**Background**

A small design studio sells desk pieces through aquarium and museum shops. It wants a kinetic manta ray: a faceted figure that lies on a desk and slowly beats its wings. It will sell about 50 a year, and needs the first ones in shops early to learn what buyers think.

**Goals**

- Both wings beat together. Each bends as it beats, the tip following the root.
- Each wing swings 32 degrees at its root, and its tip rises and falls by at least 45 mm.
- The pace stays under 60 beats a minute. The maker can preset it at least a third slower than its fastest.
- From above, one sees only a manta: no stand, post or drive.
- It runs about 250 hours a year. A worn drive can be replaced with hand tools, keeping body and wings.
- Parts and outside work cost no more than 110 euros a figure.

**Constraints**

- It fits a box of 230 x 200 x 80 mm inside, wherever its wings have stopped.
- It weighs no more than 90 g, to stay in the cheapest parcel band with its box and lead.
- It runs at 5 V from a common USB-C lead and draws no more than 0.5 W, even with a wing held still.
- It can be switched on and off where it lies.
- Moving parts stay at least 5 mm above the desk, clear of papers.
- With the body held in one hand, a push of 5 N down on a wing tip breaks nothing.
- It is used in dry rooms only.
- The maker is a two-person model workshop. It can't pay for moulds, and one person assembles each figure with hand tools.

**Design reasoning**

**A wing that bends 690,000 times a year**

The box allows a half span of 115 mm. A stiff wing that fills it is about 89 mm long from its hinge. Swung from 8.5 degrees down to 24 up, its tip travels 89 × (sin 8.5° + sin 24°) = 49 mm. That is enough travel, but the wing can't bend. A thin flexing wing bends, but 250 hours at 46 beats a minute is 690,000 cycles a year, which I won't ask of a printed flexure.

So each wing has two stiff parts on pinned hinges, the outer hinge 29.5 mm from the root hinge and the tip 46 mm beyond that. The span is 204 mm. The outer part curls up by about 41 degrees and never droops noticeably below straight, so most of the travel lies above the level and the figure can lie low.

**One motor, two mirrored cranks**

Four small servos could drive four hinges. At about 9 g each they take 36 g of the 90, and moving together they draw well over 0.5 W. One gearmotor is lighter and cheaper. A single crank with a rod to each side would lift one wing while it lowers the other, so two cranks turn opposite ways, geared 1 : 1.

Each crank carries two eccentrics. One of 2 mm throw works the inner wing through a pin 8.4 mm from the root hinge. One of 2.25 mm throw works the outer wing through a pin 5 mm from its hinge. The outer eccentric trails by 30 degrees, and the outer hinge then peaks about a seventh of a beat after the root.

**Hinges that follow the flanks**

The body narrows toward the tail, so the root hinges close in by 10 degrees each. Cranks square to the body would need ball-ended rods. I turn each crank parallel to its own wing's hinges instead: every linkage lies in a plane and flat rods will do. The crank axes then stand 20 degrees apart, and the gears become slim bevels with 17 teeth of module 1.

The root pins are 2.5 mm and the outer pins 1.4 mm. Each front knuckle is blind, so no hinge pin shows from ahead. The root bore is drilled 34.7 mm deep from behind, 14 diameters; a 1.5 mm pin would make that 23, and the drill would wander.

**Rods under the wing**

At the top of the beat, the straight line between the outer rod's pins passes only 1.1 mm under the root hinge's axis. The barrel's radius is 3 mm, so a straight rod would hit it. The outer rod therefore dips about 4 mm and clears the barrel by about 1 mm. The inner rod is straight.

With the wing level, 5 N on the tip pushes the outer rod with 5 × 46 / 5 = 46 N. A section of 1 x 2.4 mm, 48 mm long, buckles at π² × 193,000 × 0.2 / 48² = 165 N in steel, but at 1.5 N in printed nylon. The rods are laser-cut from spring-hard stainless 301. Cutting needs no tool, and the dip costs nothing. Under that push the dip bends the rod to about 46 × 4 / 0.96 + 46 / 2.4 = 211 MPa, far below this steel's yield.

**Holding the cranks at both ends**

Part way up, the same push puts about 43 N into the outer rod and 29 N into the inner one. On an overhung crank, that would bend the motor's 3 mm shaft to more than 300 MPa. So a turned steel cap closes each crank, keeps its rods on and serves as its front journal, in a fork of a bulkhead in the body. The fork then takes up to about 50 N and the shaft up to about 40 N, depending on the play at each.

The right gear sits on the motor's shaft. The left one has its own steel shaft in a 12 mm long bearing. Both hang on one printed upright, so the gears' spacing doesn't depend on the body. The mesh has 0.45 mm of extra spacing for print error.

**Printed skin, no moulds**

The mouth, the curled fins and the hollow back would need a mould with several slides. Even a 5,000 euro mould adds 100 euros to each of a year's 50 figures, nearly the whole cost aim. Filament printing is cheap, but leaves support marks in the mouth and under the fins. Nylon powder printing in PA12 needs no supports, and body, fins and tail come out in one piece. Belly, wings, upright and gears are printed too.

Holes print roughly, so those that carry a pin are drawn 0.02 mm small and drilled or reamed in jigs. The flanks are 1.6 mm thick, to save weight. Cap and crank shaft are turned from stainless 303.

**Half a watt, and a stop under the tail**

Lifting the wings takes about 1 N mm at the cranks; with friction I expect under 5. The bought gearmotor, 210 : 1 and 50 rpm at 5 V, stalls at 130 N mm. The board limits its current to 0.08 A, which gives about 20 N mm and 0.4 W. A timer pulses the motor, and a trimmer behind a hole in the sole presets the pace. USB-C socket and slide switch open through the belly's rear face, within reach as the figure lies. No lead crosses a joint.

**Building it nose up**

Motor, crank shaft, cranks and rods go onto the upright first. With the body nose up the rods hang outward, so the drive slides in with journals in the forks and rods through the flank ports. Two dowels locate it and two screws hold it. Then each wing part goes onto its rod and takes its hinge pin and a screw pin. The board is screwed into the belly. The motor's leads are long enough for the belly to lie beside the body while they are plugged in. Four screws close it.

For service, the belly, four screw pins and two screws free the drive. The wings stay on.

**Check against the brief**

- Bending, mirrored beat: met.
- Root swing: met, 32 degrees. Tip travel: met, about 54 mm.
- Pace: the top is met, as the motor gives 50 rpm at most. The slow end, at 53 % pulse width, is to be tested.
- Clean from above: met. Rods and clevises show from the front and from below.
- Running life: to be tested. Drive replaceable with hand tools: met.
- Cost: not costed. Printing without moulds, flat rods and a single motor serve it, but prices for all parts and outside work must be added up against the 110 euros before release.
- Box: met. The figure is 204 x 171 mm, and about 71 mm high with its tips at the top.
- Mass: met by estimate, 69 g.
- Power: to be tested with a wing held still. With a limit of 0.1 A the motor alone would take 5 × 0.1 = 0.5 W, with no margin for the timer. At 0.08 A it takes 5 × 0.08 = 0.4 W. That leaves 0.1 W, or 20 mA, for the timer, and a common one needs only a few. Running should take about 0.25 W. Before the first figures go to the shops, the whole draw with a wing held still must be measured. The circuit must also be checked for the two 5.1 kΩ resistors that a lead with USB-C at both ends needs.
- Switch: met.
- Desk clearance: met. Rods and clevises pass more than 8 mm above the desk, and the outer wings about 14 mm. With all play and print error against them, I estimate that 7 mm are left.
- 5 N on a tip: to be tested. The rods hold by calculation; the wings' thinnest sections, knuckles and clevises have yet to be worked out. There is no slip clutch. The push can turn the crank with 43 × 2.2 + 29 × 1.7 = about 145 N mm, more than the motor's stall torque, and the gearbox and the right gear's set screw must take it. Unless the gearbox's maker allows that torque, a slip clutch has to go in.

Two weak spots come with the shape. The feet stand close together, so about 0.12 N on a wing tip rocks the free-standing figure. And 1 N at the end of the slim tail already stresses its root to about 30 MPa, of the nylon's 45. Both stay open: I must ask the studio what knocks the figure has to bear, and may have to set the feet wider and thicken the tail's root.

design.py (build123d, millimetres) builds the pieces and their assembly, and ends with product, the parts list, where each made piece names the folder of its shop programs. Its other words: bodies: what moves as one, the first standing still; joins: how the copies of a body hold; joints: a tree, each at 0 in the pose drawn; holds_by: the pair that keeps a setting, or hand, or load; stops: copies that meet at the end of a range; loops: pins that close a linkage; couples: gears, screws, belts and cables; cables: drawn only; order: each copy with the way it comes from, and how far; show: about six seconds of the product at work; in_place: wound, tied or threaded where it sits; yearly: how many are made in a year; spec: the ratings, loads, sizes and flows of such a product; drives: what moves each axis; tools: tool points with their payload. Part 1 of 2:

FILE: design.py
import functools
import math

from build123d import *


# A low-poly manta that lies on its belly and beats two-part wings on four barrel hinges.
# A gearmotor in the body turns two geared cranks, each borne at both ends
# The belly is a cover that carries the speed board, with switch and socket in its stern; four screws and a plug free it

# Wing frame: X runs outward from the root hinge, Y aft along it from its front end, Z up from its axis.
SIDES = {"right": 1, "left": -1}
SPLAY = 10  # both hinges of a wing open toward the nose
ROOT_X, ROOT_Y, ROOT_Z = 29, -1.5, 20
ELBOW_X, ELBOW_Y, ELBOW_Z = 29.5, 3, 1  # front end of the outer hinge, in the wing frame

# Hinges: barrel, its length, an end knuckle, axis to each leaf, web to the leaf.
ROOT = dict(barrel=6, length=42, end=12, gap=3.4, web=3)
ELBOW = dict(barrel=3.2, length=22, end=6.5, gap=2, web=1.6)
# Their pins: diameter, length, the stub behind the barrel that pliers draw them by, and the knurl from that end
ROOT.update(pin=2.5, pin_length=35.5, stub=1.5, knurl=4.5)
ELBOW.update(pin=1.4, pin_length=20, stub=1.2, knurl=3.2)
KNURL_RISE = 0.2  # a straight knurl stands this much over its pin's diameter and cuts into the nylon; it is drawn plain
KNUCKLE_PLAY = 0.3  # between knuckles
RUN = 0.2  # a bore is this much wider than its pin where it runs
UNDERSIZE = 0.02  # a hole prints small: it is drawn this much under the drill or reamer that finishes it
PRINT_PLAY = 0.5  # where one printed piece sits in another
LEAD_IN, EDGE = 0.3, 0.2  # chamfers
PIN_CHAMFER = 0.1  # a share of the diameter

SEAM, SOLE, FLOOR, TRANSOM = 14, 2, 3.5, 54.5  # the belly's rim, underside, floor and rear face
WALL, RIM = 1.6, 0.6


def flank(y, z, inset=0):
    """A corner on the flat side of the body that faces the wing's root."""
    a = math.radians(SPLAY)
    return (ROOT_X - (ROOT["gap"] + inset) / math.cos(a) - (y - ROOT_Y) * math.tan(a), y, z)


# Facet corners of the body's right half: a row runs from the spine round to the seam, the rows from throat to tail. Throat and underside
BROW = [(0, -21, 28), (4.5, -21, 27.5), (8.5, -21.5, 26.5)]
MOUTH_ROWS = [
    [(0, -6, 26), (3, -6, 26), (6, -6, 25.5), (8.5, -6.5, 24.5), (9.5, -6.5, 23.5), (10, -6.5, 22.5), (10, -6.5, 22), (9, -6.5, 21), (7, -6, 20.5), (3.5, -5.5, 20), (0, -5.5, 20)],
    [(0, -15, 28), (4, -15, 27.5), (8.5, -15, 26.5), (12.5, -16, 25), (13.5, -16, 23.5), (13.5, -16, 22), (13, -16, 21), (12, -16, 19.5), (8.5, -15.5, 18), (4, -15, 17.5), (0, -14.5, 17)],
    [*BROW, (14.5, -23.5, 25.5), (15, -23, 24), (15, -23, 22.5), (15, -22.5, 21), (15, -22, 19.5), (10.5, -20.5, 17), (5, -21, 17), (0, -20.5, 17)],
]
FACE_ROW = [*BROW, (17.5, -22.5, 27.5), (19.5, -22, 24.5), (20.5, -22, 23.5), (20.5, -22, 22), (17, -21, 18.5), (10.5, -19.5, 16), (5, -20, 16), (0, -19.5, 16)]
BACK_ROWS = [
    [(0, -20.5, 30.5), (5, -20, 29.5), (10, -20, 29.5), (19.5, -21, 28.5), (21.5, -18.5, 27), (22, -21, 24.5), (23, -21.5, 23.5), (20.5, -18, 16.5), (14.5, -13, SEAM)],
    [(0, -18.5, 32), (5.5, -18.5, 31.5), (11, -19, 31), (19, -16.5, 29.5), (21.5, -9.5, 27), (23.5, -9, 24), (24.5, -9, 21), (24.5, -6.5, 17.5), (20.5, -9, SEAM)],
    [(0, -13, 32.5), (5.5, -13, 31.5), (11, -13, 31.5), (17.5, -4.5, 29.5), flank(-0.5, 25), flank(-3, 23.5), flank(-7.5, 20.5), flank(-2, 17.5), (22.5, -2, SEAM)],
    [(0, 6, 34.5), (4.5, 5.5, 34), (9, 6, 33), (16.5, 4.5, 30.5), *(flank(9, z) for z in (26.5, 23, 20, 17, SEAM))],
    [(0, 21.5, 33), (4, 21, 32.5), (8, 21.5, 31.5), (14.5, 22, 29), *(flank(22.5, z) for z in (26, 23, 20, 17, SEAM))],
    [(0, 46.5, 25.5), (3, 46.5, 25.5), (5.5, 47, 25), (11, 47, 24), flank(44.5, 24), flank(46.5, 23), flank(47.5, 20), flank(46.5, 17), flank(45, SEAM)],
    [(0, 53.5, 24), (2.5, 54, 23.5), (5.5, 54, 23), (9, 54, 22.5), (11, 54, 22), (12, 54, 20.5), (12.5, 54, 18.5), (12.5, 54, 16.5), (12, 54, SEAM)],
    [(0, 60, 21.5), (1.5, 60, 21.5), (3, 60.5, 21), (4.5, 61, 20.5), (5.5, 61, 19), (6, 61, 18), (6, 61, 17), (6, 60.5, 15.5), (5.5, 59.5, SEAM)],
]
RUMP_ROW = [(x, 64, z) for x, z in [(0, 19), (0.6, 19), (1.2, 18.8), (1.8, 18.5), (2.2, 18), (2.3, 17.5), (2.2, 17), (1.8, 16.5), (1.2, 16.2), (0.6, 16), (0, 16)]]
DORSAL_ROWS = [
    [(0, 47, 24), (2, 52, 22.5), (2, 56, 21.5), (0, 59, 20.5)],
    [(0, 52.5, 25.5), (1, 54, 25.5), (1, 55.5, 25.5), (0, 57, 25.5)],
    [(0, 55.5, 27.5), (0.4, 55.8, 27.5), (0.4, 56.2, 27.5), (0, 56.5, 27.5)],
]
EYE_AT, EYE_LOOKS, EYE_ROWS = (20.5, -18.5, 25.5), (1, -0.3, 0.3), [(1.8, 0), (1.6, 1.6), (0.8, 2.2)]  # radius and height of each ring
TAIL_FROM, TAIL_LENGTH, TAIL_DROOP = (0, 61, 17.8), 74, 6
TAIL_WIDE, TAIL_FACETS = 3.4, 10
TAIL_THICK = (2.8, 2)  # at root and end
# Cephalic fin: the middle of each section, its thickness and its breadth.
FIN_ROWS = [((17.5, -20, 23), 3.5, 4), ((16.4, -23.5, 21.2), 2, 2.8), ((15.6, -24.6, 18.2), 1.7, 2.2), ((14.2, -27, 15.8), 1.6, 2), ((12, -30.4, 14.4), 1.6, 2), ((8.8, -33.6, 14), 1.5, 3.2), ((6.6, -35.8, 13), 1.2, 1.4)]
FIN_FACES = (1, -0.4, 0)

# Facet corners of the wings: a row runs from the trailing edge over the top and home underneath, the rows from root to tip. Undersides
INNER_ROWS = [
    [(ROOT["gap"], y, z) for y, z in [(53, -0.5), (45, 4), (22, 6), (12, 4.5), (1, 4.5), (-1, 4), (-4.5, 1.5), (-5.5, -0.5), (-3.5, -2.5), (-1, -3.5), (5.5, -5), (22, -5), (45, -3)]],
    [(12.5, 40.5, -0.5), (12.5, 35.5, 3), (12, 20, 4), (11.5, 11.5, 3.5), (11.5, 4, 3.5), (11, 2, 3), (9.5, -1.5, 1.5), (9, -3.5, -0.5), (9.5, -1.5, -2), (10.5, 1, -3), (11.5, 6, -3.5), (12, 20, -3.5), (12.5, 35.5, -2)],
    [(ELBOW_X - ELBOW["gap"], y, z) for y, z in [(26, 0.5), (23.5, 2.2), (16, 2.2), (10.5, 2.2), (5, 2), (3.5, 1.8), (1, 0.8), (0, -0.3), (1.5, -1.2), (3.5, -1.6), (6, -1.6), (16, -0.8), (23.5, -0.4)]],
]
OUTER_ROWS = [  # from the front end of the outer hinge
    [(ELBOW["gap"], y, z) for y, z in [(21, -0.3), (19, 1.6), (9, 2), (3, 2), (0, 1.4), (-2.5, 0), (-3.8, -1.6), (-2.5, -2.4), (0, -2.6), (9, -2.4), (19, -1.6)]],
    [(17, 11.5, -0.6), (17, 10.5, 0.6), (17, 6.5, 0.8), (17, 3.5, 0.6), (17, 1.5, 0.2), (17.5, 0, -0.4), (18, -1.2, -1.3), (17.5, 0, -2), (17, 2, -2.2), (17, 6.5, -2), (17, 10.5, -1.4)],
    [(29.5, 8.5, -0.8), (29.5, 8, 0), (29.5, 6, 0.2), (29.5, 4.5, 0.2), (29.5, 3, 0), (29.5, 2, -0.4), (29.5, 1.2, -1.2), (29.5, 2, -1.8), (29.5, 3.5, -2), (29.5, 6, -1.8), (29.5, 8, -1.4)],
    [(38, 8, -0.4), (38, 7.5, 0.2), (38, 6.5, 0.4), (38, 5.5, 0.4), (38, 4.5, 0.2), (38, 3.5, -0.2), (38, 3, -0.8), (38, 3.5, -1.3), (38, 5, -1.4), (38, 6.5, -1.4), (38, 7.5, -1)],
    [(44.5, 7.4, 0.4), (44.5, 7.2, 0.8), (44.5, 6.6, 1), (44.5, 6, 1), (44.5, 5.4, 0.8), (44.5, 4.8, 0.5), (44.5, 4.6, 0), (44.5, 4.8, -0.4), (44.5, 5.6, -0.5), (44.5, 6.6, -0.4), (44.5, 7.2, 0)],
    [(46.2, 6, 0.5)],
]

# The belly's right half from the seam down to the sole, and the rooms in belly and body
SEAM_LINE = [(0, BACK_ROWS[0][-1][1]), *(row[-1][:2] for row in BACK_ROWS), (0, BACK_ROWS[-1][-1][1])]
BELLY_LINES = {
    SEAM: SEAM_LINE,
    SEAM - RIM: SEAM_LINE,
    12: [(0, -11), (13.5, -10.5), (19.3, -6.5), (21.5, -0.3), (22.8, 9.5), (21, 23), (17.3, 45), (14.2, 51.5), (12, TRANSOM), (0, TRANSOM)],
    SOLE: [(0, 5), (10, 5.5), (14, 7.5), (15.8, 11), (17.2, 16), (18.5, 24), (17.2, 45), (14.2, 51.5), (12, TRANSOM), (0, TRANSOM)],
}
TRANSOM_IN = TRANSOM - 1.3
HOLD_STERN = [(15.9, 44.5), (13, 50.9), (11.3, TRANSOM_IN), (0, TRANSOM_IN)]
HOLD_LINES = {
    SEAM: [(0, -10), (13.5, -10), (18.5, -7), (20.5, -1.5), *(flank(y, 0, WALL)[:2] for y in (9, 22.5)), (15.8, 44.5), (12.2, 50.9), (10.7, TRANSOM_IN), (0, TRANSOM_IN)],
    12: [(0, -8.3), (12.7, -8), (17.6, -4.8), (19.7, 0.3), (20.9, 10), (19.4, 23), *HOLD_STERN],
    FLOOR: [(0, 5.3), (9.8, 5.7), (13.5, 7.4), (15, 11), (16.2, 16), (17.3, 24), *HOLD_STERN],
}
VAULT_ROWS = [
    [(0, -3.5, 31), (9, -3.5, 30), (16.5, -3.5, 27.5), (20, -3.5, 23), (20, -3.5, SEAM - 1), (0, -3.5, SEAM - 1)],
    [(0, 6, 32.5), (9, 6, 31), (16, 6, 28.5), flank(9, 25, WALL), flank(9, SEAM - 1, WALL), (0, 9, SEAM - 1)],
    [(0, 21.5, 31), (8, 21.5, 29.5), (14, 22, 27.5), flank(22.5, 24.5, WALL), flank(22.5, SEAM - 1, WALL), (0, 22.5, SEAM - 1)],
    [(0, 46, 24), (5.5, 46, 23.5), (10.5, 46, 22.5), flank(44.5, 22, WALL), flank(44.5, SEAM - 1, WALL), (0, 44.5, SEAM - 1)],
    [(0, 53, 22), (5, 53, 21.5), (8.5, 53, 21), (10.5, 53, 19.5), (10.5, 53, SEAM - 1), (0, 53, SEAM - 1)],
    [(0, 57.5, 19.5), (2, 57.5, 19.5), (4, 57.5, 19), (5, 57.5, 18), (5, 57.5, SEAM - 1), (0, 57.5, SEAM - 1)],
]

# Crank gears: straight bevels whose pitch cones have the splay as their half angle
MODULE, TEETH, FACE, PRESSURE_ANGLE, EXTRA_SPACING = 1, 17, 5, 20, 0.45
GEAR_Y, CRANK_Z = 25, -5.5  # the gears' backs and their axes, in the wing frame
CRANK_X = (MODULE * TEETH + EXTRA_SPACING) / 2 + (GEAR_Y - FACE / 2) * math.tan(math.radians(SPLAY)) - ROOT_X / math.cos(math.radians(SPLAY))
# Each crank is its gear with two stepped eccentrics, one for each rod
INNER_THROW, OUTER_THROW, INNER_PIN_D, OUTER_PIN_D, COLLAR_D = 2, 2.25, 8, 10.4, 15
PHASE, LAG = -120, 30  # with the wings level the beat is low in its upstroke, so the tips pass 15 over the desk; the outer eccentric trails
INNER_PIN, OUTER_PIN = ((throw * math.cos(math.radians(a)), throw * math.sin(math.radians(a))) for throw, a in ((INNER_THROW, PHASE), (OUTER_THROW, PHASE - LAG)))
SEAT_DEEP, SEAT_PLAY, SHAFT_END = 7.4, 0.03, 6.5  # the gear's bore, its play, and the motor shaft's length in it
SET_SCREW_D, SET_SCREW_LONG, SET_SCREW_HOLE = 1.6, 4, 1.8  # on the shaft's flat, locked in its nut with threadlocker
NUT_FLATS, NUT_THICK, NUT_SEAT, NUT_PLAY = 3.2, 1, 4.2, 0.25  # a DIN 562 square nut, 4 or more across corners, lies in a slot and bears outward at this radius
SET_ANGLE = -4.5 * 360 / TEETH  # the set screw lies under the tooth gap that looks down at the belly
DOT_D, DOT_DEEP, DOT_AT = 1, 0.5, 6  # timing marks on the collars: both stand upright together
SPACER_D, SPACER_LONG = 13, 3.3  # a loose ring between the rods; the outer eccentric runs right through it, so that its rod cannot leave it
CAP_D, CAP_THICK, CAP_STEM_D, CAP_KNURL = 11, 0.8, 2, 3.5  # the cap is pressed home in its crank by a knurled stem
CAP_JOURNAL_D, CAP_JOURNAL_LONG = 3, 3.5  # it is the crank's front journal

# Rods and clevises
ROD_THICK, ROD_WIDE, ROD_RIM, ROD_SEAT = 1, 2.4, 1.1, 1.6
ROD_KNEE, ROD_KNEE_R = (15, -4.6), 20  # the outer rod ducks under the root barrel, then lies close under the wing
EYE_PLAY, SMALL_END_PLAY = 0.3, 0.1  # the wings' weight keeps each rod pushed home on both pins, so it is longer by half of these
INNER_ROD_Y, OUTER_ROD_Y = 13.5, 18  # the rods' planes, in the wing frame
INNER_HORN, OUTER_HORN = (2.5, -8), (-0.5, -5)  # the clevis pins, each from its wing's hinge
INNER_FOOT, OUTER_FOOT = [(ROOT["gap"], -3), (10, -3)], [(ELBOW["gap"], -1.4), (6.5, -0.6)]  # where each clevis grows from its wing
CLEVIS_WIDE, CLEVIS_R, SMALL_END_R = 6, 2, 1.9
CLEVIS_LEAD, WEB_FROM = 0.6, 0.6  # the cheeks' lead-in, and where the web begins on which the rod's eye stops in line with the bore
CLEVIS_PIN_D, CLEVIS_BORE, CLEVIS_PIN_LONG, CLEVIS_THREAD, CLEVIS_SLOT = 1.6, 1.65, 6, 2.5, (0.3, 0.7)  # ISO 2342: it bears shear only, and its thread in the rear cheek keeps it there
CAP_Y = INNER_ROD_Y - ROD_SEAT / 2
CAP_STEM_LONG = GEAR_Y - SHAFT_END - CAP_Y  # the right crank is pushed on until the stem meets the motor's shaft
ROD_ROOM, ROD_BLEND = 1, 1.5
GROOVE = [(0, -3), (24, -1.6), (24, -6), (0, -6)]  # under the inner wing, for the outer rod
RELIEF = [(23, -2), (25, 0), (ELBOW_X, 0), (ELBOW_X, -2)]  # under its outer edge, for the clevis when the outer wing folds down
PORT_LOW, PORT_HIGH, PORT_DEEP, PORT_R = -12.5, -3, 7, 1  # where the rods leave the flank
INNER_ROD = [(CRANK_X + INNER_PIN[0], CRANK_Z + INNER_PIN[1]), INNER_HORN]
OUTER_ROD = [(CRANK_X + OUTER_PIN[0], CRANK_Z + OUTER_PIN[1]), (ELBOW_X + OUTER_HORN[0], ELBOW_Z + OUTER_HORN[1])]

# A bulkhead in the body takes the rods' thrust at the cranks' front journals, in two forks that open downward
BULKHEAD_BACK, BULKHEAD_THICK = CAP_Y - CAP_THICK - PRINT_PLAY, 3
FORK_WIDE, FORK_BELOW, FORK_PLAY, FORK_LEAD = 10, 3.5, 0.25, 1

# N20 gearmotor: 12 x 10 face with a pilot of 4 and two M1.6 holes 9 apart, shaft 3 with a flat
MOTOR_WIDE, MOTOR_HIGH, GEARBOX_LONG, MOTOR_LONG, MOTOR_PILOT, MOTOR_HOLES = 12, 10, 9, 24, 4, 9
SHAFT_D, SHAFT_FLAT, SHAFT_LONG, FLAT_FROM, SHAFT_INSIDE = 3, 2.5, 10, 2, 6
CAN_D, PILOT_HIGH, MOTOR_THREAD, END_BOSS = 11.9, 0.7, 2.2, (5, 1)
TAG_X, TAG = 3.5, (0.3, 1.5, 1.5)
MOTOR_SCREW_D, MOTOR_SCREW_LONG, MOTOR_SCREW_IN = 1.6, 3, 1.5  # locked with threadlocker

# The upright carries motor and left crank shaft, and hangs by two ears from pads in the body
WASHER_D, WASHER_BORE, WASHER_THICK, END_PLAY = 9, 4.3, 0.8, 0.4
UPRIGHT_FRONT, MOTOR_Y = GEAR_Y + WASHER_THICK + END_PLAY / 2, GEAR_Y - SHAFT_END + SHAFT_LONG
MOTOR_SCREW_Y = MOTOR_Y - MOTOR_SCREW_LONG + MOTOR_SCREW_IN
UPRIGHT_BACK, UPRIGHT_HIGH, UPRIGHT_CORNER = UPRIGHT_FRONT + 4.5, 11.5, 6  # its top is level with the root hinges
BEARING_D, BEARING_LONG, BEARING_BOSS_D, BEARING_PLAY = 4, 12, 7.5, 0.1
SHAFT_HEAD_D, SHAFT_HEAD_THICK = 6, 1.2
JOURNAL_LONG = BEARING_LONG + 2 * WASHER_THICK + END_PLAY
SEAT_LONG = SHAFT_END - LEAD_IN  # the left crank stops on its shaft's shoulder, clear of the cap's stem
EAR_X, EAR_Y, EAR_WIDE, EAR_THICK = CRANK_X + 8.9, 33.5, 4.8, 2.5
DOWEL_D, DOWEL_LONG, DOWEL_IN = 2, 6, 3.5  # two dowels, pushed to the floor of reamed holes in the upright, locate it in the body
DOWEL_Y, DOWEL_ROOM = (UPRIGHT_FRONT + UPRIGHT_BACK) / 2, DOWEL_LONG - DOWEL_IN + 1.5  # its hole in the body has room for the reamer
BAFFLE_THICK = 1.2  # a wall over the upright keeps the leads from the gears

# Thread-forming screws, which the nylon locks, and their bosses
SCREW_D, SCREW_LONG, BOARD_SCREW_LONG = 1.7, 6, 5
PILOT_D, CLEAR_D, SINK_D, BOSS_D, UNDER_HEAD, TIP_ROOM = 1.35, 2, 3.7, 6, 1.5, 0.7
BELLY_SCREWS = [(side * x, y) for x, y in ((14, -4.5), (14.7, 40)) for side in (1, -1)]
SPIGOT_D, SPIGOT_HIGH = 3.8, 0.8
FOOT_D, FEET = 6, [(side * x, y) for x, y in ((12.5, 12), (13.3, 46)) for side in (1, -1)]

# Speed board, parts downward; places are in the product's x and y
BOARD_TOP, BOARD_THICK, BOARD_FRONT, BOARD_BACK, BOARD_WIDE, BOARD_CORNER = 7.5, 1, 26, TRANSOM_IN - 0.2, 22.6, 0.7
BOARD_SCREWS, BOARD_HOLE_D, POST_D = [(side * 8.2, 28.5) for side in (1, -1)], 2, 4
SWITCH, SLIDER, SWITCH_THROW, SWITCH_PLAY = (8.6, 4.4, 4.4), (2, 4, 2), 2, 0.8  # SK12D07 angled slide switch, on top of the board
SWITCH_AT, SLIDER_Z = (-5.4, BOARD_BACK - 0.2 - SWITCH[1] / 2), BOARD_TOP + SWITCH[2] / 2  # its slider stands out of the transom, beside the USB socket
TRIMMER_AT, TRIMMER_HOLE_D = (0, 36.5), 3.5  # the beat is preset once, with a screwdriver
USB_X, USB_MOUTH, USB_WIDE, USB_HIGH, USB_LONG, USB_PLAY = 5.6, TRANSOM - 0.3, 8.94, 3.26, 6.8, 0.4  # USB Type-C receptacle
WINDOW_R = 0.5
BOARD_SLIDE = 4  # the board goes in this far forward, then aft into the transom
SOCKET_AT, SOCKET, PLUG_NOSE, PLUG_HEAD = (-6, 40), (4, 3, 4.3), (3, 1.8, 3.3), (4, 2.8, 1.7)  # JST SH, two poles
PLUG_Z, PLUG_KEY, POLE_PITCH, LEAD_D = BOARD_TOP + SOCKET[2], (0.8, 0.6), 1, 0.8
TIE_Y, TIE_WIDE, TIE_THICK, TIE_HEAD = MOTOR_Y + 20, 1.8, 0.8, (3.6, 2.4, 3.6)  # holds the leads on the motor's can
LEAD_BEND, LEAD_BOW = 3, (0, 32, 21.3)  # the leads' turn behind the motor, and their way across to the coil
COIL_AT, COIL_R, COIL_PITCH, COIL_QUARTERS = (-7, 44.5, 21), 3.8, 1.4, 6  # set in a coil over the plug, they draw out to 68 and more, so that the belly lies beside the body


def wing_frame(side):
    """The wing frame in the product; on the left, whose pieces are mirrored, its X points inward."""
    return Location((side * ROOT_X, ROOT_Y, ROOT_Z), (0, 0, side * SPLAY))


def spot(side, x, y, z=0):
    """The product's point that lies x outward, y aft and z up in that side's wing frame."""
    return (wing_frame(side) * Pos(side * x, y, z)).position


def aft(side):
    return spot(side, 0, 1) - spot(side, 0, 0)


def athwart(side, y):
    """The plane square to a wing's hinges at y: its X runs outward and its Y up."""
    return Plane(spot(side, 0, y), spot(side, 1, 0) - spot(side, 0, 0), -side * aft(side))


def forward(side, x, y, z):
    """A place in the wing frame whose Z points along the hinges to the nose."""
    return wing_frame(side) * Pos(side * x, y, z) * Rot(90, 0, 0)


def on_ears(y, z=0, turn=0):
    """A place on each ear of the upright, square to its crank."""
    return [wing_frame(side) * Pos(side * EAR_X, y, z) * Rot(turn, 0, 0) for side in (1, -1)]


def whole(half):
    """A row round both sides, from its right half."""
    return [*half, *((-x, *rest) for x, *rest in half[-2:0:-1])]


def vee(front, back, reach):
    """The plan of a wall across the body, each arm square to its crank; front, back and its outer end are in the wing frame."""
    middle = lambda y: (0, spot(1, 0, y).Y - spot(1, 0, y).X * math.tan(math.radians(SPLAY)))
    return whole([middle(front), *(tuple(spot(1, reach, y))[:2] for y in (front, back)), middle(back)])


def levels(lines):
    return [whole([(x, y, z) for x, y in line]) for z, line in lines.items()]


def faceted(rows):
    """A low-poly loft: triangles from row to row, each quadrilateral parted on its shorter diagonal; the ends are capped or pointed."""
    count = max(map(len, rows))
    rows = [[Vector(p) for p in row] * (count // len(row)) for row in rows]
    triangles = [(sum(row, Vector()) / count, row[k - 1], row[k]) for row in (rows[0], rows[-1]) for k in range(count)]
    for near, far in zip(rows, rows[1:]):
        for k in range(count):
            a, b, c, d = near[k - 1], near[k], far[k], far[k - 1]
            shorter = (round((a - c).length, 6), abs(a.X)) < (round((b - d).length, 6), abs(b.X))
            triangles += [(a, b, c), (a, c, d)] if shorter else [(a, b, d), (b, c, d)]
    facets = [Face(Wire.make_polygon(t)) for t in triangles if (t[1] - t[0]).cross(t[2] - t[0]).length > 1e-6]
    return Solid(Shell(facets)).fix().clean()


def ring(plane, half_x, half_y, count):
    """Corners evenly round an ellipse."""
    return [plane.from_local_coords((half_x * math.sin(math.tau * k / count), half_y * math.cos(math.tau * k / count))) for k in range(count)]


def body_rows():
    closed = [[*row, (row[-1][0] / 3, *row[-1][1:]), (0, *row[-1][1:])] for row in BACK_ROWS]
    return [whole(row) for row in (*MOUTH_ROWS, FACE_ROW, *closed, RUMP_ROW)]


def fin_rows():
    """Six-cornered sections square to the path of the right cephalic fin."""
    path, faces, rows = [Vector(row[0]) for row in FIN_ROWS], Vector(FIN_FACES), []
    for k, (middle, thick, broad) in enumerate(FIN_ROWS):
        way = (path[min(k + 1, len(path) - 1)] - path[max(k - 1, 0)]).normalized()
        rows.append(ring(Plane(middle, faces - way * way.dot(faces), way), thick / math.sqrt(3), broad / 2, 6))
    return rows


def eye_rows():
    plane = Plane(EYE_AT, z_dir=EYE_LOOKS)
    return [ring(plane.offset(high), radius, radius, 6) for radius, high in EYE_ROWS]


def knuckle_spans(hinge):
    """From and to along the hinge: the front, middle and rear knuckle."""
    first, second, play = hinge["end"], hinge["length"] - hinge["end"], KNUCKLE_PLAY / 2
    return (0, first - play), (first + play, second - play), (second + play, hinge["length"])


def knuckle_bore(hinge, which):
    return hinge["pin"] + (RUN if which == 1 else 0)


def as_printed(diameter):
    """The radius of a hole before it is drilled or reamed to that diameter."""
    return (diameter - UNDERSIZE) / 2


def bore_floor(hinge):
    """Where along the hinge the front knuckle's blind bore ends."""
    return hinge["length"] + hinge["stub"] - hinge["pin_length"] - TIP_ROOM


def knuckle(hinge, which, toward):
    """The front (0), middle (1) or rear (2) knuckle along Y, on a web to the leaf on that side. The front one is blind and drilled in line with the rear one, which takes the pin's knurl."""
    start, end = knuckle_spans(hinge)[which]
    bore = knuckle_bore(hinge, which)
    bottom = bore_floor(hinge) if which == 0 else start
    reach = hinge["gap"] + 0.5
    with BuildPart() as part:
        with BuildSketch(Plane.XZ.offset(-start)):
            Circle(hinge["barrel"] / 2)
            with Locations((toward * reach / 2, 0)):
                Rectangle(reach, hinge["web"])
        extrude(amount=start - end)
        with Locations(Plane.ZX.offset(end)):
            CounterSinkHole(as_printed(bore), bore / 2 + hinge["pin"] / 10, end - bottom, 90)
    return part.part


def clevis(horn, foot, y):
    """Two cheeks that hang from a wing to its rod's pin. Their round ends lead the rod's eye in, and the web between them seats it."""
    plane, (inner, outer) = Plane.XZ.offset(-y), map(Vector, foot)
    nose, heel = (Vector(horn) + Vector(CLEVIS_R, 0).rotate(Axis.Z, tangent_angle(horn, corner, way)) for corner, way in ((inner, 1), (outer, -1)))
    with BuildPart() as part:
        with Locations(plane * Pos(horn)):
            Cylinder(CLEVIS_R, CLEVIS_WIDE)
            Cylinder(2 * CLEVIS_R, ROD_SEAT, mode=Mode.SUBTRACT)
        chamfer(part.edges().filter_by(GeomType.CIRCLE).filter_by_position(Axis.Y, y - ROD_SEAT, y + ROD_SEAT), CLEVIS_LEAD)
        with BuildSketch(plane):
            Polygon(inner, nose, horn, heel, outer, align=None)
        extrude(amount=CLEVIS_WIDE / 2, both=True)
        with BuildSketch(plane):  # the slot, less the web
            with Locations(horn):
                Circle(outer.X)
            with Locations(Vector(horn) + (WEB_FROM, 0)):
                Rectangle(outer.X, outer.X, align=Align.MIN, mode=Mode.SUBTRACT)
            with Locations(horn):
                Circle(SMALL_END_R + RUN)
        extrude(amount=ROD_SEAT / 2, both=True, mode=Mode.SUBTRACT)
        with Locations(plane.offset(CLEVIS_WIDE / 2) * Pos(horn)):
            CounterSinkHole(as_printed(CLEVIS_BORE), CLEVIS_BORE / 2 + EDGE, CLEVIS_WIDE / 2, 90)
        with Locations(plane.offset(-ROD_SEAT / 2) * Pos(horn)):
            CounterSinkHole(as_printed(PILOT_D), CLEVIS_BORE / 2, CLEVIS_WIDE / 2, 90)
    return part.part


def tangent_angle(centre, corner, way):
    """Where a straight edge from the corner meets a clevis's round end."""
    line = corner - Vector(centre)
    return math.degrees(math.atan2(line.Y, line.X) + way * math.acos(CLEVIS_R / line.length))


def rod_port(side):
    """The window in the flank that both rods pass through."""
    with BuildPart() as part:
        with BuildSketch(Plane(spot(side, -ROOT["gap"], (INNER_ROD_Y + OUTER_ROD_Y) / 2, (PORT_LOW + PORT_HIGH) / 2), aft(side), -athwart(side, 0).x_dir)):
            RectangleRounded(OUTER_ROD_Y - INNER_ROD_Y + ROD_THICK + 2 * ROD_ROOM + END_PLAY, PORT_HIGH - PORT_LOW, PORT_R)
        extrude(amount=PORT_DEEP)
    return part.part


def make_body():
    with BuildPart() as body:
        add(faceted(body_rows()))
        add(faceted([whole(row) for row in DORSAL_ROWS]))
        for pair in (faceted(fin_rows()), faceted(eye_rows())):
            add(pair)
            mirror(pair, Plane.YZ)
        tail = Plane(TAIL_FROM, (1, 0, 0), Vector(0, 1, 0).rotate(Axis.X, -TAIL_DROOP))
        add(faceted([ring(tail.offset(along), TAIL_WIDE / 2, thick / 2, TAIL_FACETS) for along, thick in zip((0, TAIL_LENGTH), TAIL_THICK)]))
        with BuildPart(mode=Mode.SUBTRACT):  # the room inside, less the screw bosses, the upright's pads, the bulkhead and the baffle
            add(faceted([whole(row) for row in VAULT_ROWS]))
            with Locations(*((x, y, 0) for x, y in BELLY_SCREWS)):
                Cylinder(BOSS_D / 2, 4 * ROOT_Z, mode=Mode.SUBTRACT)
            with Locations(*on_ears(UPRIGHT_FRONT)):
                Box(BOSS_D, EAR_Y + BOSS_D / 2 - UPRIGHT_FRONT, ROOT_Z, align=(Align.CENTER, Align.MIN, Align.MIN), mode=Mode.SUBTRACT)
            for front, thick, low in ((BULKHEAD_BACK - BULKHEAD_THICK, BULKHEAD_THICK, SEAM + RUN), (UPRIGHT_FRONT, BAFFLE_THICK, ROOT_Z + PRINT_PLAY)):
                with BuildSketch(Plane.XY.offset(low)):
                    Polygon(*vee(front, front + thick, 0), align=None)
                extrude(amount=ROOT_Z, mode=Mode.SUBTRACT)
        forks = [on_crank(side, BULKHEAD_BACK) for side in (1, -1)]
        with BuildSketch(*forks):
            RectangleRounded(FORK_WIDE, 2 * FORK_BELOW, FORK_LEAD)
        extrude(amount=BULKHEAD_THICK)
        with BuildSketch(*forks):  # the journal's slot, with its flared mouth
            half = (CAP_JOURNAL_D + FORK_PLAY) / 2
            Polygon(*whole([(0, -FORK_BELOW), (half + FORK_LEAD, -FORK_BELOW), (half, 2 * FORK_LEAD - FORK_BELOW), (half, FORK_PLAY), (0, FORK_PLAY)]), align=None)
            with Locations((0, FORK_PLAY)):
                Circle(half)
        extrude(amount=BULKHEAD_THICK, mode=Mode.SUBTRACT)
        with Locations(*on_ears(DOWEL_Y, turn=180)):
            CounterSinkHole(as_printed(DOWEL_D), DOWEL_D / 2 + LEAD_IN, DOWEL_ROOM, 90)
        with Locations(*on_ears(EAR_Y, turn=180)):
            Hole(as_printed(PILOT_D), SCREW_LONG - EAR_THICK + TIP_ROOM)
        with Locations(*(Location((x, y, SEAM), (180, 0, 0)) for x, y in BELLY_SCREWS)):
            CounterBoreHole(as_printed(PILOT_D), (SPIGOT_D + PRINT_PLAY) / 2, SPIGOT_HIGH + RUN, SCREW_LONG - UNDER_HEAD + TIP_ROOM)
        for side in (1, -1):
            add(rod_port(side), mode=Mode.SUBTRACT)
            for which in (0, 2):
                add(wing_frame(side) * knuckle(ROOT, which, -side))
    return body.part


def make_belly():
    with BuildPart() as belly:
        add(faceted(levels(BELLY_LINES)))
        with BuildPart(mode=Mode.SUBTRACT):  # the hold, less the screw towers
            add(faceted(levels(HOLD_LINES)))
            with Locations(*((x, y, 0) for x, y in BELLY_SCREWS)):
                Cylinder(BOSS_D / 2, 4 * SEAM, mode=Mode.SUBTRACT)
        with Locations(*((x, y, FLOOR) for x, y in BOARD_SCREWS)):
            Cylinder(POST_D / 2, BOARD_TOP - BOARD_THICK - FLOOR, align=(Align.CENTER, Align.CENTER, Align.MIN))
        with Locations(*((x, y, BOARD_TOP - BOARD_THICK) for x, y in BOARD_SCREWS)):
            Hole(as_printed(PILOT_D))
        with Locations(*((x, y, SEAM) for x, y in BELLY_SCREWS)):
            Cylinder(SPIGOT_D / 2, SPIGOT_HIGH, align=(Align.CENTER, Align.CENTER, Align.MIN))
        chamfer(belly.edges().group_by(Axis.Z)[-1], LEAD_IN)
        with Locations(*(Location((x, y, 0), (180, 0, 0)) for x, y in BELLY_SCREWS)):
            CounterBoreHole(CLEAR_D / 2, SINK_D / 2, SEAM - UNDER_HEAD, SEAM + UNDER_HEAD)
        with Locations(Location((*TRIMMER_AT, SOLE), (180, 0, 0))):
            Hole(TRIMMER_HOLE_D / 2, FLOOR - SOLE)
        with BuildSketch(Plane.XZ.offset(-TRANSOM)):  # windows for the USB Type-C receptacle and the switch's slider
            with Locations((USB_X, BOARD_TOP - BOARD_THICK - USB_HIGH / 2)):
                RectangleRounded(USB_WIDE + USB_PLAY, USB_HIGH + USB_PLAY, WINDOW_R)
            with Locations((SWITCH_AT[0], SLIDER_Z)):
                RectangleRounded(SLIDER[0] + SWITCH_THROW + SWITCH_PLAY, SLIDER[2] + SWITCH_PLAY, WINDOW_R)
        extrude(amount=USB_LONG + BOARD_SLIDE + 1, mode=Mode.SUBTRACT)
        for side in (1, -1):
            add(rod_port(side), mode=Mode.SUBTRACT)
    return belly.part


def make_right_inner_wing():
    with BuildPart() as wing:
        add(faceted(INNER_ROWS))
        with BuildSketch(Plane.XZ.offset(-OUTER_ROD_Y)):
            Polygon(*GROOVE[::-1], align=None)
        extrude(amount=ROD_THICK / 2 + ROD_ROOM, both=True, mode=Mode.SUBTRACT)
        with BuildSketch(Plane.XZ.offset(-OUTER_ROD_Y)):
            Polygon(*RELIEF[::-1], align=None)
        extrude(amount=CLEVIS_WIDE / 2 + KNUCKLE_PLAY + RUN, both=True, mode=Mode.SUBTRACT)
        add(knuckle(ROOT, 1, 1))
        for which in (0, 2):
            add(Pos(ELBOW_X, ELBOW_Y, ELBOW_Z) * knuckle(ELBOW, which, -1))
        add(clevis(INNER_HORN, INNER_FOOT, INNER_ROD_Y))
    return wing.part


def make_left_inner_wing():
    with BuildPart() as wing:
        mirror(make_right_inner_wing(), Plane.YZ)
    return wing.part


def make_right_outer_wing():
    with BuildPart() as wing:
        add(faceted(OUTER_ROWS))
        add(knuckle(ELBOW, 1, 1))
        add(clevis(OUTER_HORN, OUTER_FOOT, OUTER_ROD_Y - ELBOW_Y))
    return wing.part


def make_left_outer_wing():
    with BuildPart() as wing:
        mirror(make_right_outer_wing(), Plane.YZ)
    return wing.part


def make_upright():
    """A shallow vee, each arm square to its crank."""
    with BuildPart() as upright:
        with BuildSketch(Plane.XY.offset(ROOT_Z)):
            Polygon(*vee(UPRIGHT_FRONT, UPRIGHT_BACK, EAR_X + EAR_WIDE / 2), align=None)
        extrude(amount=-UPRIGHT_HIGH)
        chamfer([e for e in upright.edges().group_by(Axis.Z)[0] if abs(e.center().X) > MOTOR_WIDE], UPRIGHT_CORNER)
        with BuildSketch(*on_ears((DOWEL_Y + EAR_Y) / 2)):
            SlotCenterToCenter(EAR_Y - DOWEL_Y, EAR_WIDE, rotation=90)
        extrude(amount=-EAR_THICK)
        with Locations(*on_ears(EAR_Y)):
            Hole(CLEAR_D / 2, EAR_THICK)
        with Locations(*on_ears(DOWEL_Y)):
            CounterSinkHole(as_printed(DOWEL_D), DOWEL_D / 2 + EDGE, DOWEL_IN, 90)
        with Locations(on_crank(1, MOTOR_Y)):  # the gearbox's recess
            Box(MOTOR_WIDE + PRINT_PLAY, 2 * UPRIGHT_HIGH, UPRIGHT_BACK - MOTOR_Y, align=(Align.CENTER, Align.CENTER, Align.MAX), mode=Mode.SUBTRACT)
        with Locations(on_crank(-1, UPRIGHT_FRONT)):
            Cylinder(BEARING_BOSS_D / 2, BEARING_LONG, align=(Align.CENTER, Align.CENTER, Align.MAX))
            Hole(BEARING_D / 2, BEARING_LONG)
        chamfer(upright.edges().filter_by(GeomType.CIRCLE).filter_by(lambda e: abs(e.radius - BEARING_D / 2) < 1e-6), LEAD_IN)
        with BuildSketch(on_crank(1, UPRIGHT_FRONT)):  # recess for the motor screws' heads
            SlotCenterToCenter(MOTOR_HOLES, SINK_D)
        extrude(amount=UPRIGHT_FRONT - MOTOR_SCREW_Y, mode=Mode.SUBTRACT)
        with Locations(on_crank(1, UPRIGHT_FRONT)):
            Hole(as_printed(MOTOR_PILOT), MOTOR_Y - UPRIGHT_FRONT)
            with GridLocations(MOTOR_HOLES, 0, 2, 1):
                Hole(CLEAR_D / 2, MOTOR_Y - UPRIGHT_FRONT)
    return upright.part


def gear_outline(z):
    """Involute teeth at that height of the pitch cone, one of them on +X."""
    size = MODULE + (z - FACE / 2) * math.tan(math.radians(SPLAY)) * 2 / TEETH
    pitch, angle = size * TEETH / 2, math.radians(PRESSURE_ANGLE)
    base, root, tip = pitch * math.cos(angle), pitch - 1.25 * size, pitch + size
    involute = lambda a: math.tan(a) - a
    half = lambda r: math.pi / 2 / TEETH + involute(angle) - involute(math.acos(min(base / r, 1)))
    corner = lambda r, way, k: (r * math.cos(math.tau * k / TEETH + way * half(r)), r * math.sin(math.tau * k / TEETH + way * half(r)))
    with BuildSketch(Plane.XY.offset(z), mode=Mode.PRIVATE) as teeth:
        with BuildLine():
            for k in range(TEETH):
                for way in (-1, 1):
                    Line(corner(root, way, k), corner(base, way, k))
                    ThreePointArc(*(corner(r, way, k) for r in (base, pitch, tip)))
                Line(corner(tip, -1, k), corner(tip, 1, k))
                RadiusArc(corner(root, 1, k), corner(root, -1, k + 1), -0.7 * size)
        make_face()
    return teeth.sketch


def set_screw_place(radius):
    """On the set screw's axis in its gear, Z outward."""
    return Rot(0, 0, SET_ANGLE) * Pos(radius, 0, FACE / 2) * Rot(0, 90, 0)


def crank_gear(side):
    """A bevel gear with two stepped eccentrics on its front, bored through for its shaft and its cap."""
    collar, step, top = GEAR_Y - OUTER_ROD_Y - ROD_SEAT / 2, GEAR_Y - INNER_ROD_Y - ROD_SEAT / 2, GEAR_Y - CAP_Y
    with BuildPart() as gear:
        loft([gear_outline(0), gear_outline(FACE)], ruled=True)
        with BuildSketch(Plane.XY.offset(FACE)):
            Circle(COLLAR_D / 2)
        extrude(amount=collar - FACE)
        for (x, y), d, end in ((OUTER_PIN, OUTER_PIN_D, step), (INNER_PIN, INNER_PIN_D, top)):
            with BuildSketch(Plane.XY.offset(collar)), Locations((side * x, y)):
                Circle(d / 2)
            extrude(amount=end - collar)
            chamfer(gear.edges().group_by(Axis.Z)[-1], EDGE)
        with Locations((0, 0, top)):
            CounterSinkHole(as_printed(CAP_STEM_D), CAP_STEM_D / 2 + EDGE, top, 90)
        with Locations(Rot(180, 0, 0)):
            CounterSinkHole(SHAFT_D / 2, SHAFT_D / 2 + LEAD_IN, SEAT_DEEP, 90)
        with Locations(set_screw_place(MODULE * TEETH)):
            Hole(as_printed(SET_SCREW_HOLE), MODULE * TEETH)
        with BuildSketch(set_screw_place(NUT_SEAT)):  # the nut's slot, open to the gear's back
            with Locations((-(NUT_FLATS + NUT_PLAY) / 2, 0)):
                Rectangle(FACE, NUT_FLATS + NUT_PLAY, align=(Align.MIN, Align.CENTER))
        extrude(amount=-NUT_THICK - NUT_PLAY, mode=Mode.SUBTRACT)
        with Locations((0, DOT_AT, collar)):
            Hole(DOT_D / 2, DOT_DEEP)
    return gear.part


def make_right_crank_gear():
    return crank_gear(1)


def make_left_crank_gear():
    return crank_gear(-1)


def make_crank_shaft():
    """Z = 0 is the shoulder that the gear stops on."""
    with BuildPart() as shaft:
        with BuildSketch(Plane.XZ):
            journal, seat, back = (BEARING_D - BEARING_PLAY) / 2, (SHAFT_D - SEAT_PLAY) / 2, -JOURNAL_LONG - SHAFT_HEAD_THICK
            Polygon((0, back), (SHAFT_HEAD_D / 2, back), (SHAFT_HEAD_D / 2, -JOURNAL_LONG), (journal, -JOURNAL_LONG), (journal, 0), (seat, 0), (seat, SEAT_LONG), (0, SEAT_LONG), align=None)
        revolve(axis=Axis.Z)
        chamfer(shaft.edges().group_by(Axis.Z)[0] + shaft.edges().group_by(Axis.Z)[-1], LEAD_IN)
        with Locations((0, SHAFT_D / 2 - SHAFT_FLAT, 0)):
            Box(SHAFT_D, SHAFT_D, SEAT_LONG, align=(Align.CENTER, Align.MAX, Align.MIN), mode=Mode.SUBTRACT)
    return shaft.part


def rod(ends, pin_d, knee=None):
    """A flat rod along X from its eccentric's eye to its clevis's, straight or bent at a knee."""
    length = math.dist(*ends) + (EYE_PLAY + SMALL_END_PLAY) / 2
    with BuildPart() as part:
        with BuildSketch() as outline:
            if knee:
                with BuildLine(mode=Mode.PRIVATE) as spine:
                    FilletPolyline((0, 0), knee, (length, 0), radius=ROD_KNEE_R)
                SlotArc(spine.wire(), ROD_WIDE)
            else:
                SlotCenterPoint((length / 2, 0), (0, 0), ROD_WIDE)
            Circle((pin_d + EYE_PLAY) / 2 + ROD_RIM)
            with Locations((length, 0)):
                Circle(SMALL_END_R)
            fillet([v for v in outline.vertices() if (1 < v.X < pin_d or length - 2 * SMALL_END_R < v.X < length - 1) and abs(v.Y) > 0.01], ROD_BLEND)
            Circle((pin_d + EYE_PLAY) / 2, mode=Mode.SUBTRACT)
            with Locations((length, 0)):
                Circle((CLEVIS_PIN_D + SMALL_END_PLAY) / 2, mode=Mode.SUBTRACT)
        extrude(amount=ROD_THICK / 2, both=True)
    return part.part


def make_inner_rod():
    return rod(INNER_ROD, INNER_PIN_D)


def make_outer_rod():
    return rod(OUTER_ROD, OUTER_PIN_D, ROD_KNEE)


def disc(d, bore, thick, edge=0):
    with BuildPart() as part:
        Cylinder(d / 2, thick, align=(Align.CENTER, Align.CENTER, Align.MIN))
        if edge:
            chamfer(part.edges().filter_by(GeomType.CIRCLE), edge)
        Hole(bore / 2)
    return part.part


def make_rod_spacer():
    return disc(SPACER_D, OUTER_PIN_D + PRINT_PLAY, SPACER_LONG, EDGE)


def make_rod_cap():
    """Z = 0 is the face that lies on the crank and keeps the rods on; the stem points to -Z."""
    stem, journal, end = CAP_STEM_D / 2, CAP_JOURNAL_D / 2, CAP_THICK + CAP_JOURNAL_LONG
    with BuildPart() as cap:
        with BuildSketch(Plane.XZ):
            Polygon((0, -CAP_STEM_LONG), (stem, -CAP_STEM_LONG), (stem, 0), (CAP_D / 2, 0), (CAP_D / 2, CAP_THICK), (journal, CAP_THICK), (journal, end), (0, end), align=None)
        revolve(axis=Axis.Z)
        chamfer(cap.edges().group_by(Axis.Z)[0] + cap.edges().group_by(Axis.Z)[-1], EDGE)
    return cap.part


def pin(d, length):
    with BuildPart() as part:
        Cylinder(d / 2, length, align=(Align.CENTER, Align.CENTER, Align.MIN))
        chamfer(part.edges().filter_by(GeomType.CIRCLE), PIN_CHAMFER * d)
    return part.part


def make_root_pin():
    return pin(ROOT["pin"], ROOT["pin_length"])


def make_outer_pin():
    return pin(ELBOW["pin"], ELBOW["pin_length"])


def make_dowel():
    return pin(DOWEL_D, DOWEL_LONG)


def make_clevis_pin():
    """A slotted headless screw with shank, the slot at z = 0: the rod's eye runs on its plain shank."""
    with BuildPart() as screw:
        add(pin(CLEVIS_PIN_D, CLEVIS_PIN_LONG))
        Box(CLEVIS_SLOT[0], 2 * CLEVIS_PIN_D, CLEVIS_SLOT[1], align=(Align.CENTER, Align.CENTER, Align.MIN), mode=Mode.SUBTRACT)
    return screw.part


def board_outline():
    return whole([(0, BOARD_FRONT), (BOARD_WIDE / 2, BOARD_FRONT), (BOARD_WIDE / 2, BOARD_BACK - BOARD_CORNER), (BOARD_WIDE / 2 - BOARD_CORNER, BOARD_BACK), (0, BOARD_BACK)])


def make_speed_board():
    with BuildPart() as board:
        with BuildSketch():
            Polygon(*board_outline(), align=None)
            with Locations(*BOARD_SCREWS):
                Circle(BOARD_HOLE_D / 2, mode=Mode.SUBTRACT)
        extrude(amount=BOARD_THICK)
    return board.part


def make_gearmotor():
    with BuildPart() as motor:
        Box(MOTOR_WIDE, MOTOR_HIGH, MOTOR_LONG, align=(Align.CENTER, Align.CENTER, Align.MAX))
        with BuildSketch(Plane.XY.offset(-GEARBOX_LONG)):
            Rectangle(MOTOR_WIDE + 1, MOTOR_HIGH + 1)
            Circle(CAN_D / 2, mode=Mode.SUBTRACT)
        extrude(amount=GEARBOX_LONG - MOTOR_LONG, mode=Mode.SUBTRACT)
        Cylinder((MOTOR_PILOT - SEAT_PLAY) / 2, PILOT_HIGH, align=(Align.CENTER, Align.CENTER, Align.MIN))
        with Locations((0, 0, -MOTOR_LONG)):
            Cylinder(END_BOSS[0] / 2, END_BOSS[1], align=(Align.CENTER, Align.CENTER, Align.MAX))
            with GridLocations(2 * TAG_X, 0, 2, 1):
                Box(*TAG, align=(Align.CENTER, Align.CENTER, Align.MAX))
        Hole(SHAFT_D / 2, SHAFT_INSIDE)
        with GridLocations(MOTOR_HOLES, 0, 2, 1):
            Hole(MOTOR_SCREW_D / 2, MOTOR_THREAD)
    return motor.part


def make_gearmotor_shaft():
    with BuildPart() as shaft:
        with Locations((0, 0, SHAFT_LONG)):
            Cylinder((SHAFT_D - SEAT_PLAY) / 2, SHAFT_LONG + SHAFT_INSIDE, align=(Align.CENTER, Align.CENTER, Align.MAX))
        with Locations((0, SHAFT_D / 2 - SHAFT_FLAT, FLAT_FROM)):
            Box(SHAFT_D, SHAFT_D, SHAFT_LONG, align=(Align.CENTER, Align.MAX, Align.MIN), mode=Mode.SUBTRACT)
    return shaft.part


def make_cable_tie():
    """As drawn tight round the motor's can and over both leads."""
    flat, top = math.sqrt(CAN_D**2 - MOTOR_HIGH**2) / 2, MOTOR_HIGH / 2
    with BuildPart() as tie:
        with BuildSketch(mode=Mode.PRIVATE) as inside:
            Circle(CAN_D / 2)
            Rectangle(CAN_D, MOTOR_HIGH, mode=Mode.INTERSECT)
            Polygon(*whole([(0, top), (flat, top), (POLE_PITCH, top + LEAD_D), (0, top + LEAD_D)]), align=None)
        with BuildSketch():
            offset(inside.sketch, TIE_THICK)
            add(inside.sketch, mode=Mode.SUBTRACT)
        extrude(amount=TIE_WIDE / 2, both=True)
        with Locations((0, top + LEAD_D, 0)):
            Box(*TIE_HEAD, align=(Align.CENTER, Align.MIN, Align.CENTER))
    return tie.part


def make_motor_socket():
    with BuildPart() as socket:
        Box(*SOCKET, align=(Align.CENTER, Align.CENTER, Align.MIN))
        with Locations((0, 0, SOCKET[2])):
            add(make_motor_plug(), mode=Mode.SUBTRACT)
    return socket.part


def make_motor_plug():
    with BuildPart() as plug:
        Box(*PLUG_HEAD, align=(Align.CENTER, Align.CENTER, Align.MIN))
        Box(*PLUG_NOSE, align=(Align.CENTER, Align.CENTER, Align.MAX))
        with Locations((0, PLUG_NOSE[1] / 2, 0)):
            Box(*PLUG_KEY, PLUG_NOSE[2], align=(Align.CENTER, Align.CENTER, Align.MAX))
    return plug.part


def make_slide_switch():
    with BuildPart() as case:
        Box(*SWITCH, align=(Align.CENTER, Align.CENTER, Align.MIN))
        with Locations((0, 0, SWITCH[2] / 2)):
            Box(SLIDER[0] + SWITCH_THROW, SWITCH[1] / 2, SLIDER[2] + 0.1, align=(Align.CENTER, Align.MIN, Align.CENTER), mode=Mode.SUBTRACT)
    return case.part


def make_switch_slider():
    with BuildPart() as slider:
        Box(SLIDER[0], SLIDER[1] + SWITCH[1] / 2, SLIDER[2], align=(Align.CENTER, Align.MIN, Align.CENTER))
        chamfer(slider.edges().group_by(Axis.Y)[-1], EDGE)
    return slider.part


def pan_screw(d, length, head_d, head_high, point):
    """A cross-recessed pan head on z = 0, the shank toward -Z."""
    with BuildPart() as screw:
        with BuildSketch(Plane.XZ) as half:
            Polygon((0, -length), (point[0], -length), (d / 2, point[1] - length), (d / 2, 0), (head_d / 2, 0), (head_d / 2, head_high), (0, head_high), align=None)
            fillet(half.vertices().group_by(Axis.Y)[-1].sort_by(Axis.X)[-1], 0.4 * head_high)
        revolve(axis=Axis.Z)
        with Locations((0, 0, head_high)), PolarLocations(0, 2, angular_range=180):
            Box(d, d / 4, head_high, mode=Mode.SUBTRACT)
    return screw.part


def make_screw(length=SCREW_LONG):
    return pan_screw(SCREW_D, length, 3.2, 1.4, (0.15, 1.35))


def make_motor_screw():
    return pan_screw(MOTOR_SCREW_D, MOTOR_SCREW_LONG, 3.2, 1.3, (0.6, 0.2))


def make_set_screw():
    with BuildPart() as screw:
        Cylinder(SET_SCREW_D / 2, SET_SCREW_LONG, align=(Align.CENTER, Align.CENTER, Align.MAX))
        chamfer(screw.edges().group_by(Axis.Z)[0], EDGE)
        with BuildSketch():
            RegularPolygon(0.35, 6, major_radius=False)
        extrude(amount=-SET_SCREW_D, mode=Mode.SUBTRACT)
    return screw.part

def make_nut():
    with BuildPart() as nut:
        with BuildSketch():
            Rectangle(NUT_FLATS, NUT_FLATS)
        extrude(amount=NUT_THICK)
        Hole(SET_SCREW_D / 2)
    return nut.part


def make_foot():
    with BuildPart() as foot:
        Cone(FOOT_D / 2 - 0.5, FOOT_D / 2, SOLE, align=(Align.CENTER, Align.CENTER, Align.MAX))
    return foot.part


def on_crank(side, y, offset=(0, 0)):
    return forward(side, CRANK_X + offset[0], y, CRANK_Z + offset[1])


def rod_place(side, ends, y):
    (x0, z0), (x1, z1) = ends
    return athwart(side, y).location * Pos(x0, z0) * Rot(0, 0, math.degrees(math.atan2(z1 - z0, x1 - x0))) * Pos(-EYE_PLAY / 2, 0)


if __name__ == "__main__":
    screw, board_screw, motor_screw, foot = make_screw(), make_screw(BOARD_SCREW_LONG), make_motor_screw(), make_foot()
    root_pin, outer_pin, clevis_pin, dowel = make_root_pin(), make_outer_pin(), make_clevis_pin(), make_dowel()
    inner_rod, outer_rod, spacer, cap = make_inner_rod(), make_outer_rod(), make_rod_spacer(), make_rod_cap()
    washer, set_screw, nut, flat_to_screw = disc(WASHER_D, WASHER_BORE, WASHER_THICK), make_set_screw(), make_nut(), Rot(0, 0, SET_ANGLE + 90)
    assembly = Compound(children=[
        Location() * make_body(),  # Body-1
        Location() * make_belly(),  # Belly-1
        wing_frame(1) * make_right_inner_wing(),  # Right inner wing-1
        wing_frame(-1) * make_left_inner_wing(),  # Left inner wing-1
        wing_frame(1) * Pos(ELBOW_X, ELBOW_Y, ELBOW_Z) * make_right_outer_wing(),  # Right outer wing-1
        wing_frame(-1) * Pos(-ELBOW_X, ELBOW_Y, ELBOW_Z) * make_left_outer_wing(),  # Left outer wing-1
        *[forward(s, 0, ROOT["length"] + ROOT["stub"], 0) * root_pin for s in (1, -1)],  # Root pin
        *[forward(s, ELBOW_X, ELBOW_Y + ELBOW["length"] + ELBOW["stub"], ELBOW_Z) * outer_pin for s in (1, -1)],  # Outer pin
        Location() * make_upright(),  # Upright-1
        *[place * dowel for place in on_ears(DOWEL_Y, -DOWEL_IN)],  # Dowel
        on_crank(1, MOTOR_Y) * make_gearmotor(),  # Gearmotor-1
        on_crank(1, MOTOR_Y) * flat_to_screw * make_gearmotor_shaft(),  # Gearmotor shaft-1
        on_crank(1, TIE_Y) * make_cable_tie(),  # Cable tie-1
        *[on_crank(1, MOTOR_SCREW_Y, (s * MOTOR_HOLES / 2, 0)) * motor_screw for s in (1, -1)],  # Motor screw
        on_crank(-1, GEAR_Y) * flat_to_screw * make_crank_shaft(),  # Crank shaft-1
        *[on_crank(-1, y) * washer for y in (UPRIGHT_FRONT, GEAR_Y + JOURNAL_LONG - END_PLAY / 2)],  # Thrust washer
        on_crank(1, GEAR_Y) * make_right_crank_gear(),  # Right crank gear-1
        on_crank(-1, GEAR_Y) * make_left_crank_gear(),  # Left crank gear-1
        *[on_crank(s, GEAR_Y) * set_screw_place(SHAFT_FLAT - SHAFT_D / 2 + SET_SCREW_LONG) * set_screw for s in (1, -1)],  # Set screw
        *[on_crank(s, GEAR_Y) * set_screw_place(NUT_SEAT - NUT_THICK) * nut for s in (1, -1)],  # Nut
        *[rod_place(s, OUTER_ROD, OUTER_ROD_Y) * outer_rod for s in (1, -1)],  # Outer rod
        *[on_crank(s, (INNER_ROD_Y + OUTER_ROD_Y + SPACER_LONG) / 2, OUTER_PIN) * spacer for s in (1, -1)],  # Rod spacer
        *[rod_place(s, INNER_ROD, INNER_ROD_Y) * inner_rod for s in (1, -1)],  # Inner rod
        *[on_crank(s, CAP_Y) * cap for s in (1, -1)],  # Rod cap
        *[forward(s, x, y + ROD_SEAT / 2 + CLEVIS_THREAD - CLEVIS_PIN_LONG, z) * Rot(180, 0, 0) * clevis_pin for (x, z), y in ((INNER_ROD[1], INNER_ROD_Y), (OUTER_ROD[1], OUTER_ROD_Y)) for s in (1, -1)],  # Clevis pin
        *[place * screw for place in on_ears(EAR_Y, -EAR_THICK, 180)],  # Screw
        *[Location((x, y, SEAM - UNDER_HEAD), (180, 0, 0)) * screw for x, y in BELLY_SCREWS],  # Screw
        Location((0, 0, BOARD_TOP), (0, 180, 0)) * make_speed_board(),  # Speed board-1
        *[Pos(x, y, BOARD_TOP) * board_screw for x, y in BOARD_SCREWS],  # Board screw
        Pos(*SWITCH_AT, BOARD_TOP) * make_slide_switch(),  # Slide switch-1
        Pos(*SWITCH_AT, SLIDER_Z) * Pos(SWITCH_THROW / 2, 0, 0) * make_switch_slider(),  # Switch slider-1
        Pos(*SOCKET_AT, BOARD_TOP) * make_motor_socket(),  # Motor socket-1
        Pos(*SOCKET_AT, PLUG_Z) * make_motor_plug(),  # Motor plug-1
        *[Pos(x, y, SOLE) * foot for x, y in FEET],  # Foot
    ])


def printed(folder):
    return {"folder": folder, "material": "PA12", "finish": "#8e9190 plastic"}


def hinge(name, on, moves, side, x, y, z, **more):
    """A hinge of one wing's linkage; a positive turn lifts the wing."""
    return {"name": name, "type": "hinge", "on": on, "moves": moves, "at": spot(side, x, y, z), "axis": -side * aft(side), **more}


def lead(side):
    """A motor lead: up from its tag, forward under the tie, across, round the coil and down into the plug. Red is plus, wired so that the outer eccentrics trail."""
    tag_y, apart, on_can = MOTOR_Y + MOTOR_LONG + TAG[2], side * POLE_PITCH / 2, (MOTOR_HIGH + LEAD_D) / 2
    at_motor = lambda y, x, z: on_crank(1, y, (x, z)).position
    turned = lambda v, quarters: Vector(v).rotate(Axis.Z, -90 * quarters)
    way = [
        (at_motor(tag_y, side * TAG_X, 0), aft(1)),
        (at_motor(tag_y + LEAD_BEND, (side * TAG_X + apart) / 2, on_can / 2), (at_motor(0, apart, on_can) - at_motor(0, side * TAG_X, 0)).normalized()),
        *((at_motor(y, apart, on_can), -aft(1)) for y in (MOTOR_Y + MOTOR_LONG, TIE_Y - TIE_WIDE)),
        (Vector(LEAD_BOW) - (0, apart, 0), [-1, 0, 0]),
        *((Vector(COIL_AT) + turned((-COIL_R - apart, 0, -k * COIL_PITCH / 4), k), turned((0, 1, 0), k)) for k in range(COIL_QUARTERS + 1)),
        (Vector(SOCKET_AT[0] + apart, SOCKET_AT[1], PLUG_Z + PLUG_HEAD[2]), DOWN),
    ]
    return {"d": LEAD_D, "finish": "red rubber" if side > 0 else "black rubber", "through": [["frame", *point] for point in way]}


GEARMOTOR = "N20 DC gear motor 210:1, 5 V 0.3 A, 50 rpm"
SLIDE_SWITCH = "angled slide switch SK12D07VG4 with detent, 50 V 0.3 A"
CONNECTOR = "JST SH connector, 2 poles, 1 A"
UP, DOWN = [0, 0, 1], [0, 0, -1]

product = {
    "name": "Kinetic manta ray",
    "yearly": 50,
    "pieces": {
        "Body": printed("body"),
        "Belly": printed("belly"),
        "Right inner wing": printed("right_inner_wing"),
        "Left inner wing": printed("left_inner_wing"),
        "Right outer wing": printed("right_outer_wing"),
        "Left outer wing": printed("left_outer_wing"),
        "Upright": printed("upright"),
        "Right crank gear": printed("right_crank_gear"),
        "Left crank gear": printed("left_crank_gear"),
        "Rod spacer": printed("rod_spacer"),
        "Rod cap": {"folder": "rod_cap", "material": "stainless steel 303", "finish": "stainless steel"},
        "Inner rod": {"folder": "inner_rod", "material": "stainless spring steel 301", "finish": "stainless steel"},
        "Outer rod": {"folder": "outer_rod", "material": "stainless spring steel 301", "finish": "stainless steel"},
        "Crank shaft": {"folder": "crank_shaft", "material": "stainless steel 303", "finish": "stainless steel"},
        "Root pin": {"folder": "root_pin", "material": "stainless steel 303", "finish": "stainless steel"},
        "Outer pin": {"folder": "outer_pin", "material": "stainless steel 303", "finish": "stainless steel"},
        "Speed board": {"folder": "speed_board", "material": "FR4", "finish": "green plastic"},
        "Gearmotor": {"bought": GEARMOTOR, "material": "steel", "finish": "zinc steel", "grams": 9.5,
                      "threads": [{"male": False, "d": MOTOR_SCREW_D, "pitch": 0.35, "from": [s * MOTOR_HOLES / 2, 0, 0], "to": [s * MOTOR_HOLES / 2, 0, -MOTOR_THREAD]} for s in (1, -1)]},
        "Gearmotor shaft": {"bought": GEARMOTOR, "material": "steel", "finish": "stainless steel", "grams": 0.8},
        "Slide switch": {"bought": SLIDE_SWITCH, "material": "steel", "finish": "zinc steel", "grams": 0.4},
        "Switch slider": {"bought": SLIDE_SWITCH, "material": "PA6", "finish": "black plastic", "grams": 0.05},
        "Motor socket": {"bought": CONNECTOR + ", socket", "material": "PA6", "finish": "white plastic", "grams": 0.1},
        "Motor plug": {"bought": CONNECTOR + ", plug", "material": "PA6", "finish": "white plastic", "grams": 0.1},
        "Motor screw": {"bought": f"ISO7045 M{MOTOR_SCREW_D}x{MOTOR_SCREW_LONG}"},
        "Screw": {"bought": f"TAPPING {SCREW_D}x{SCREW_LONG}"},
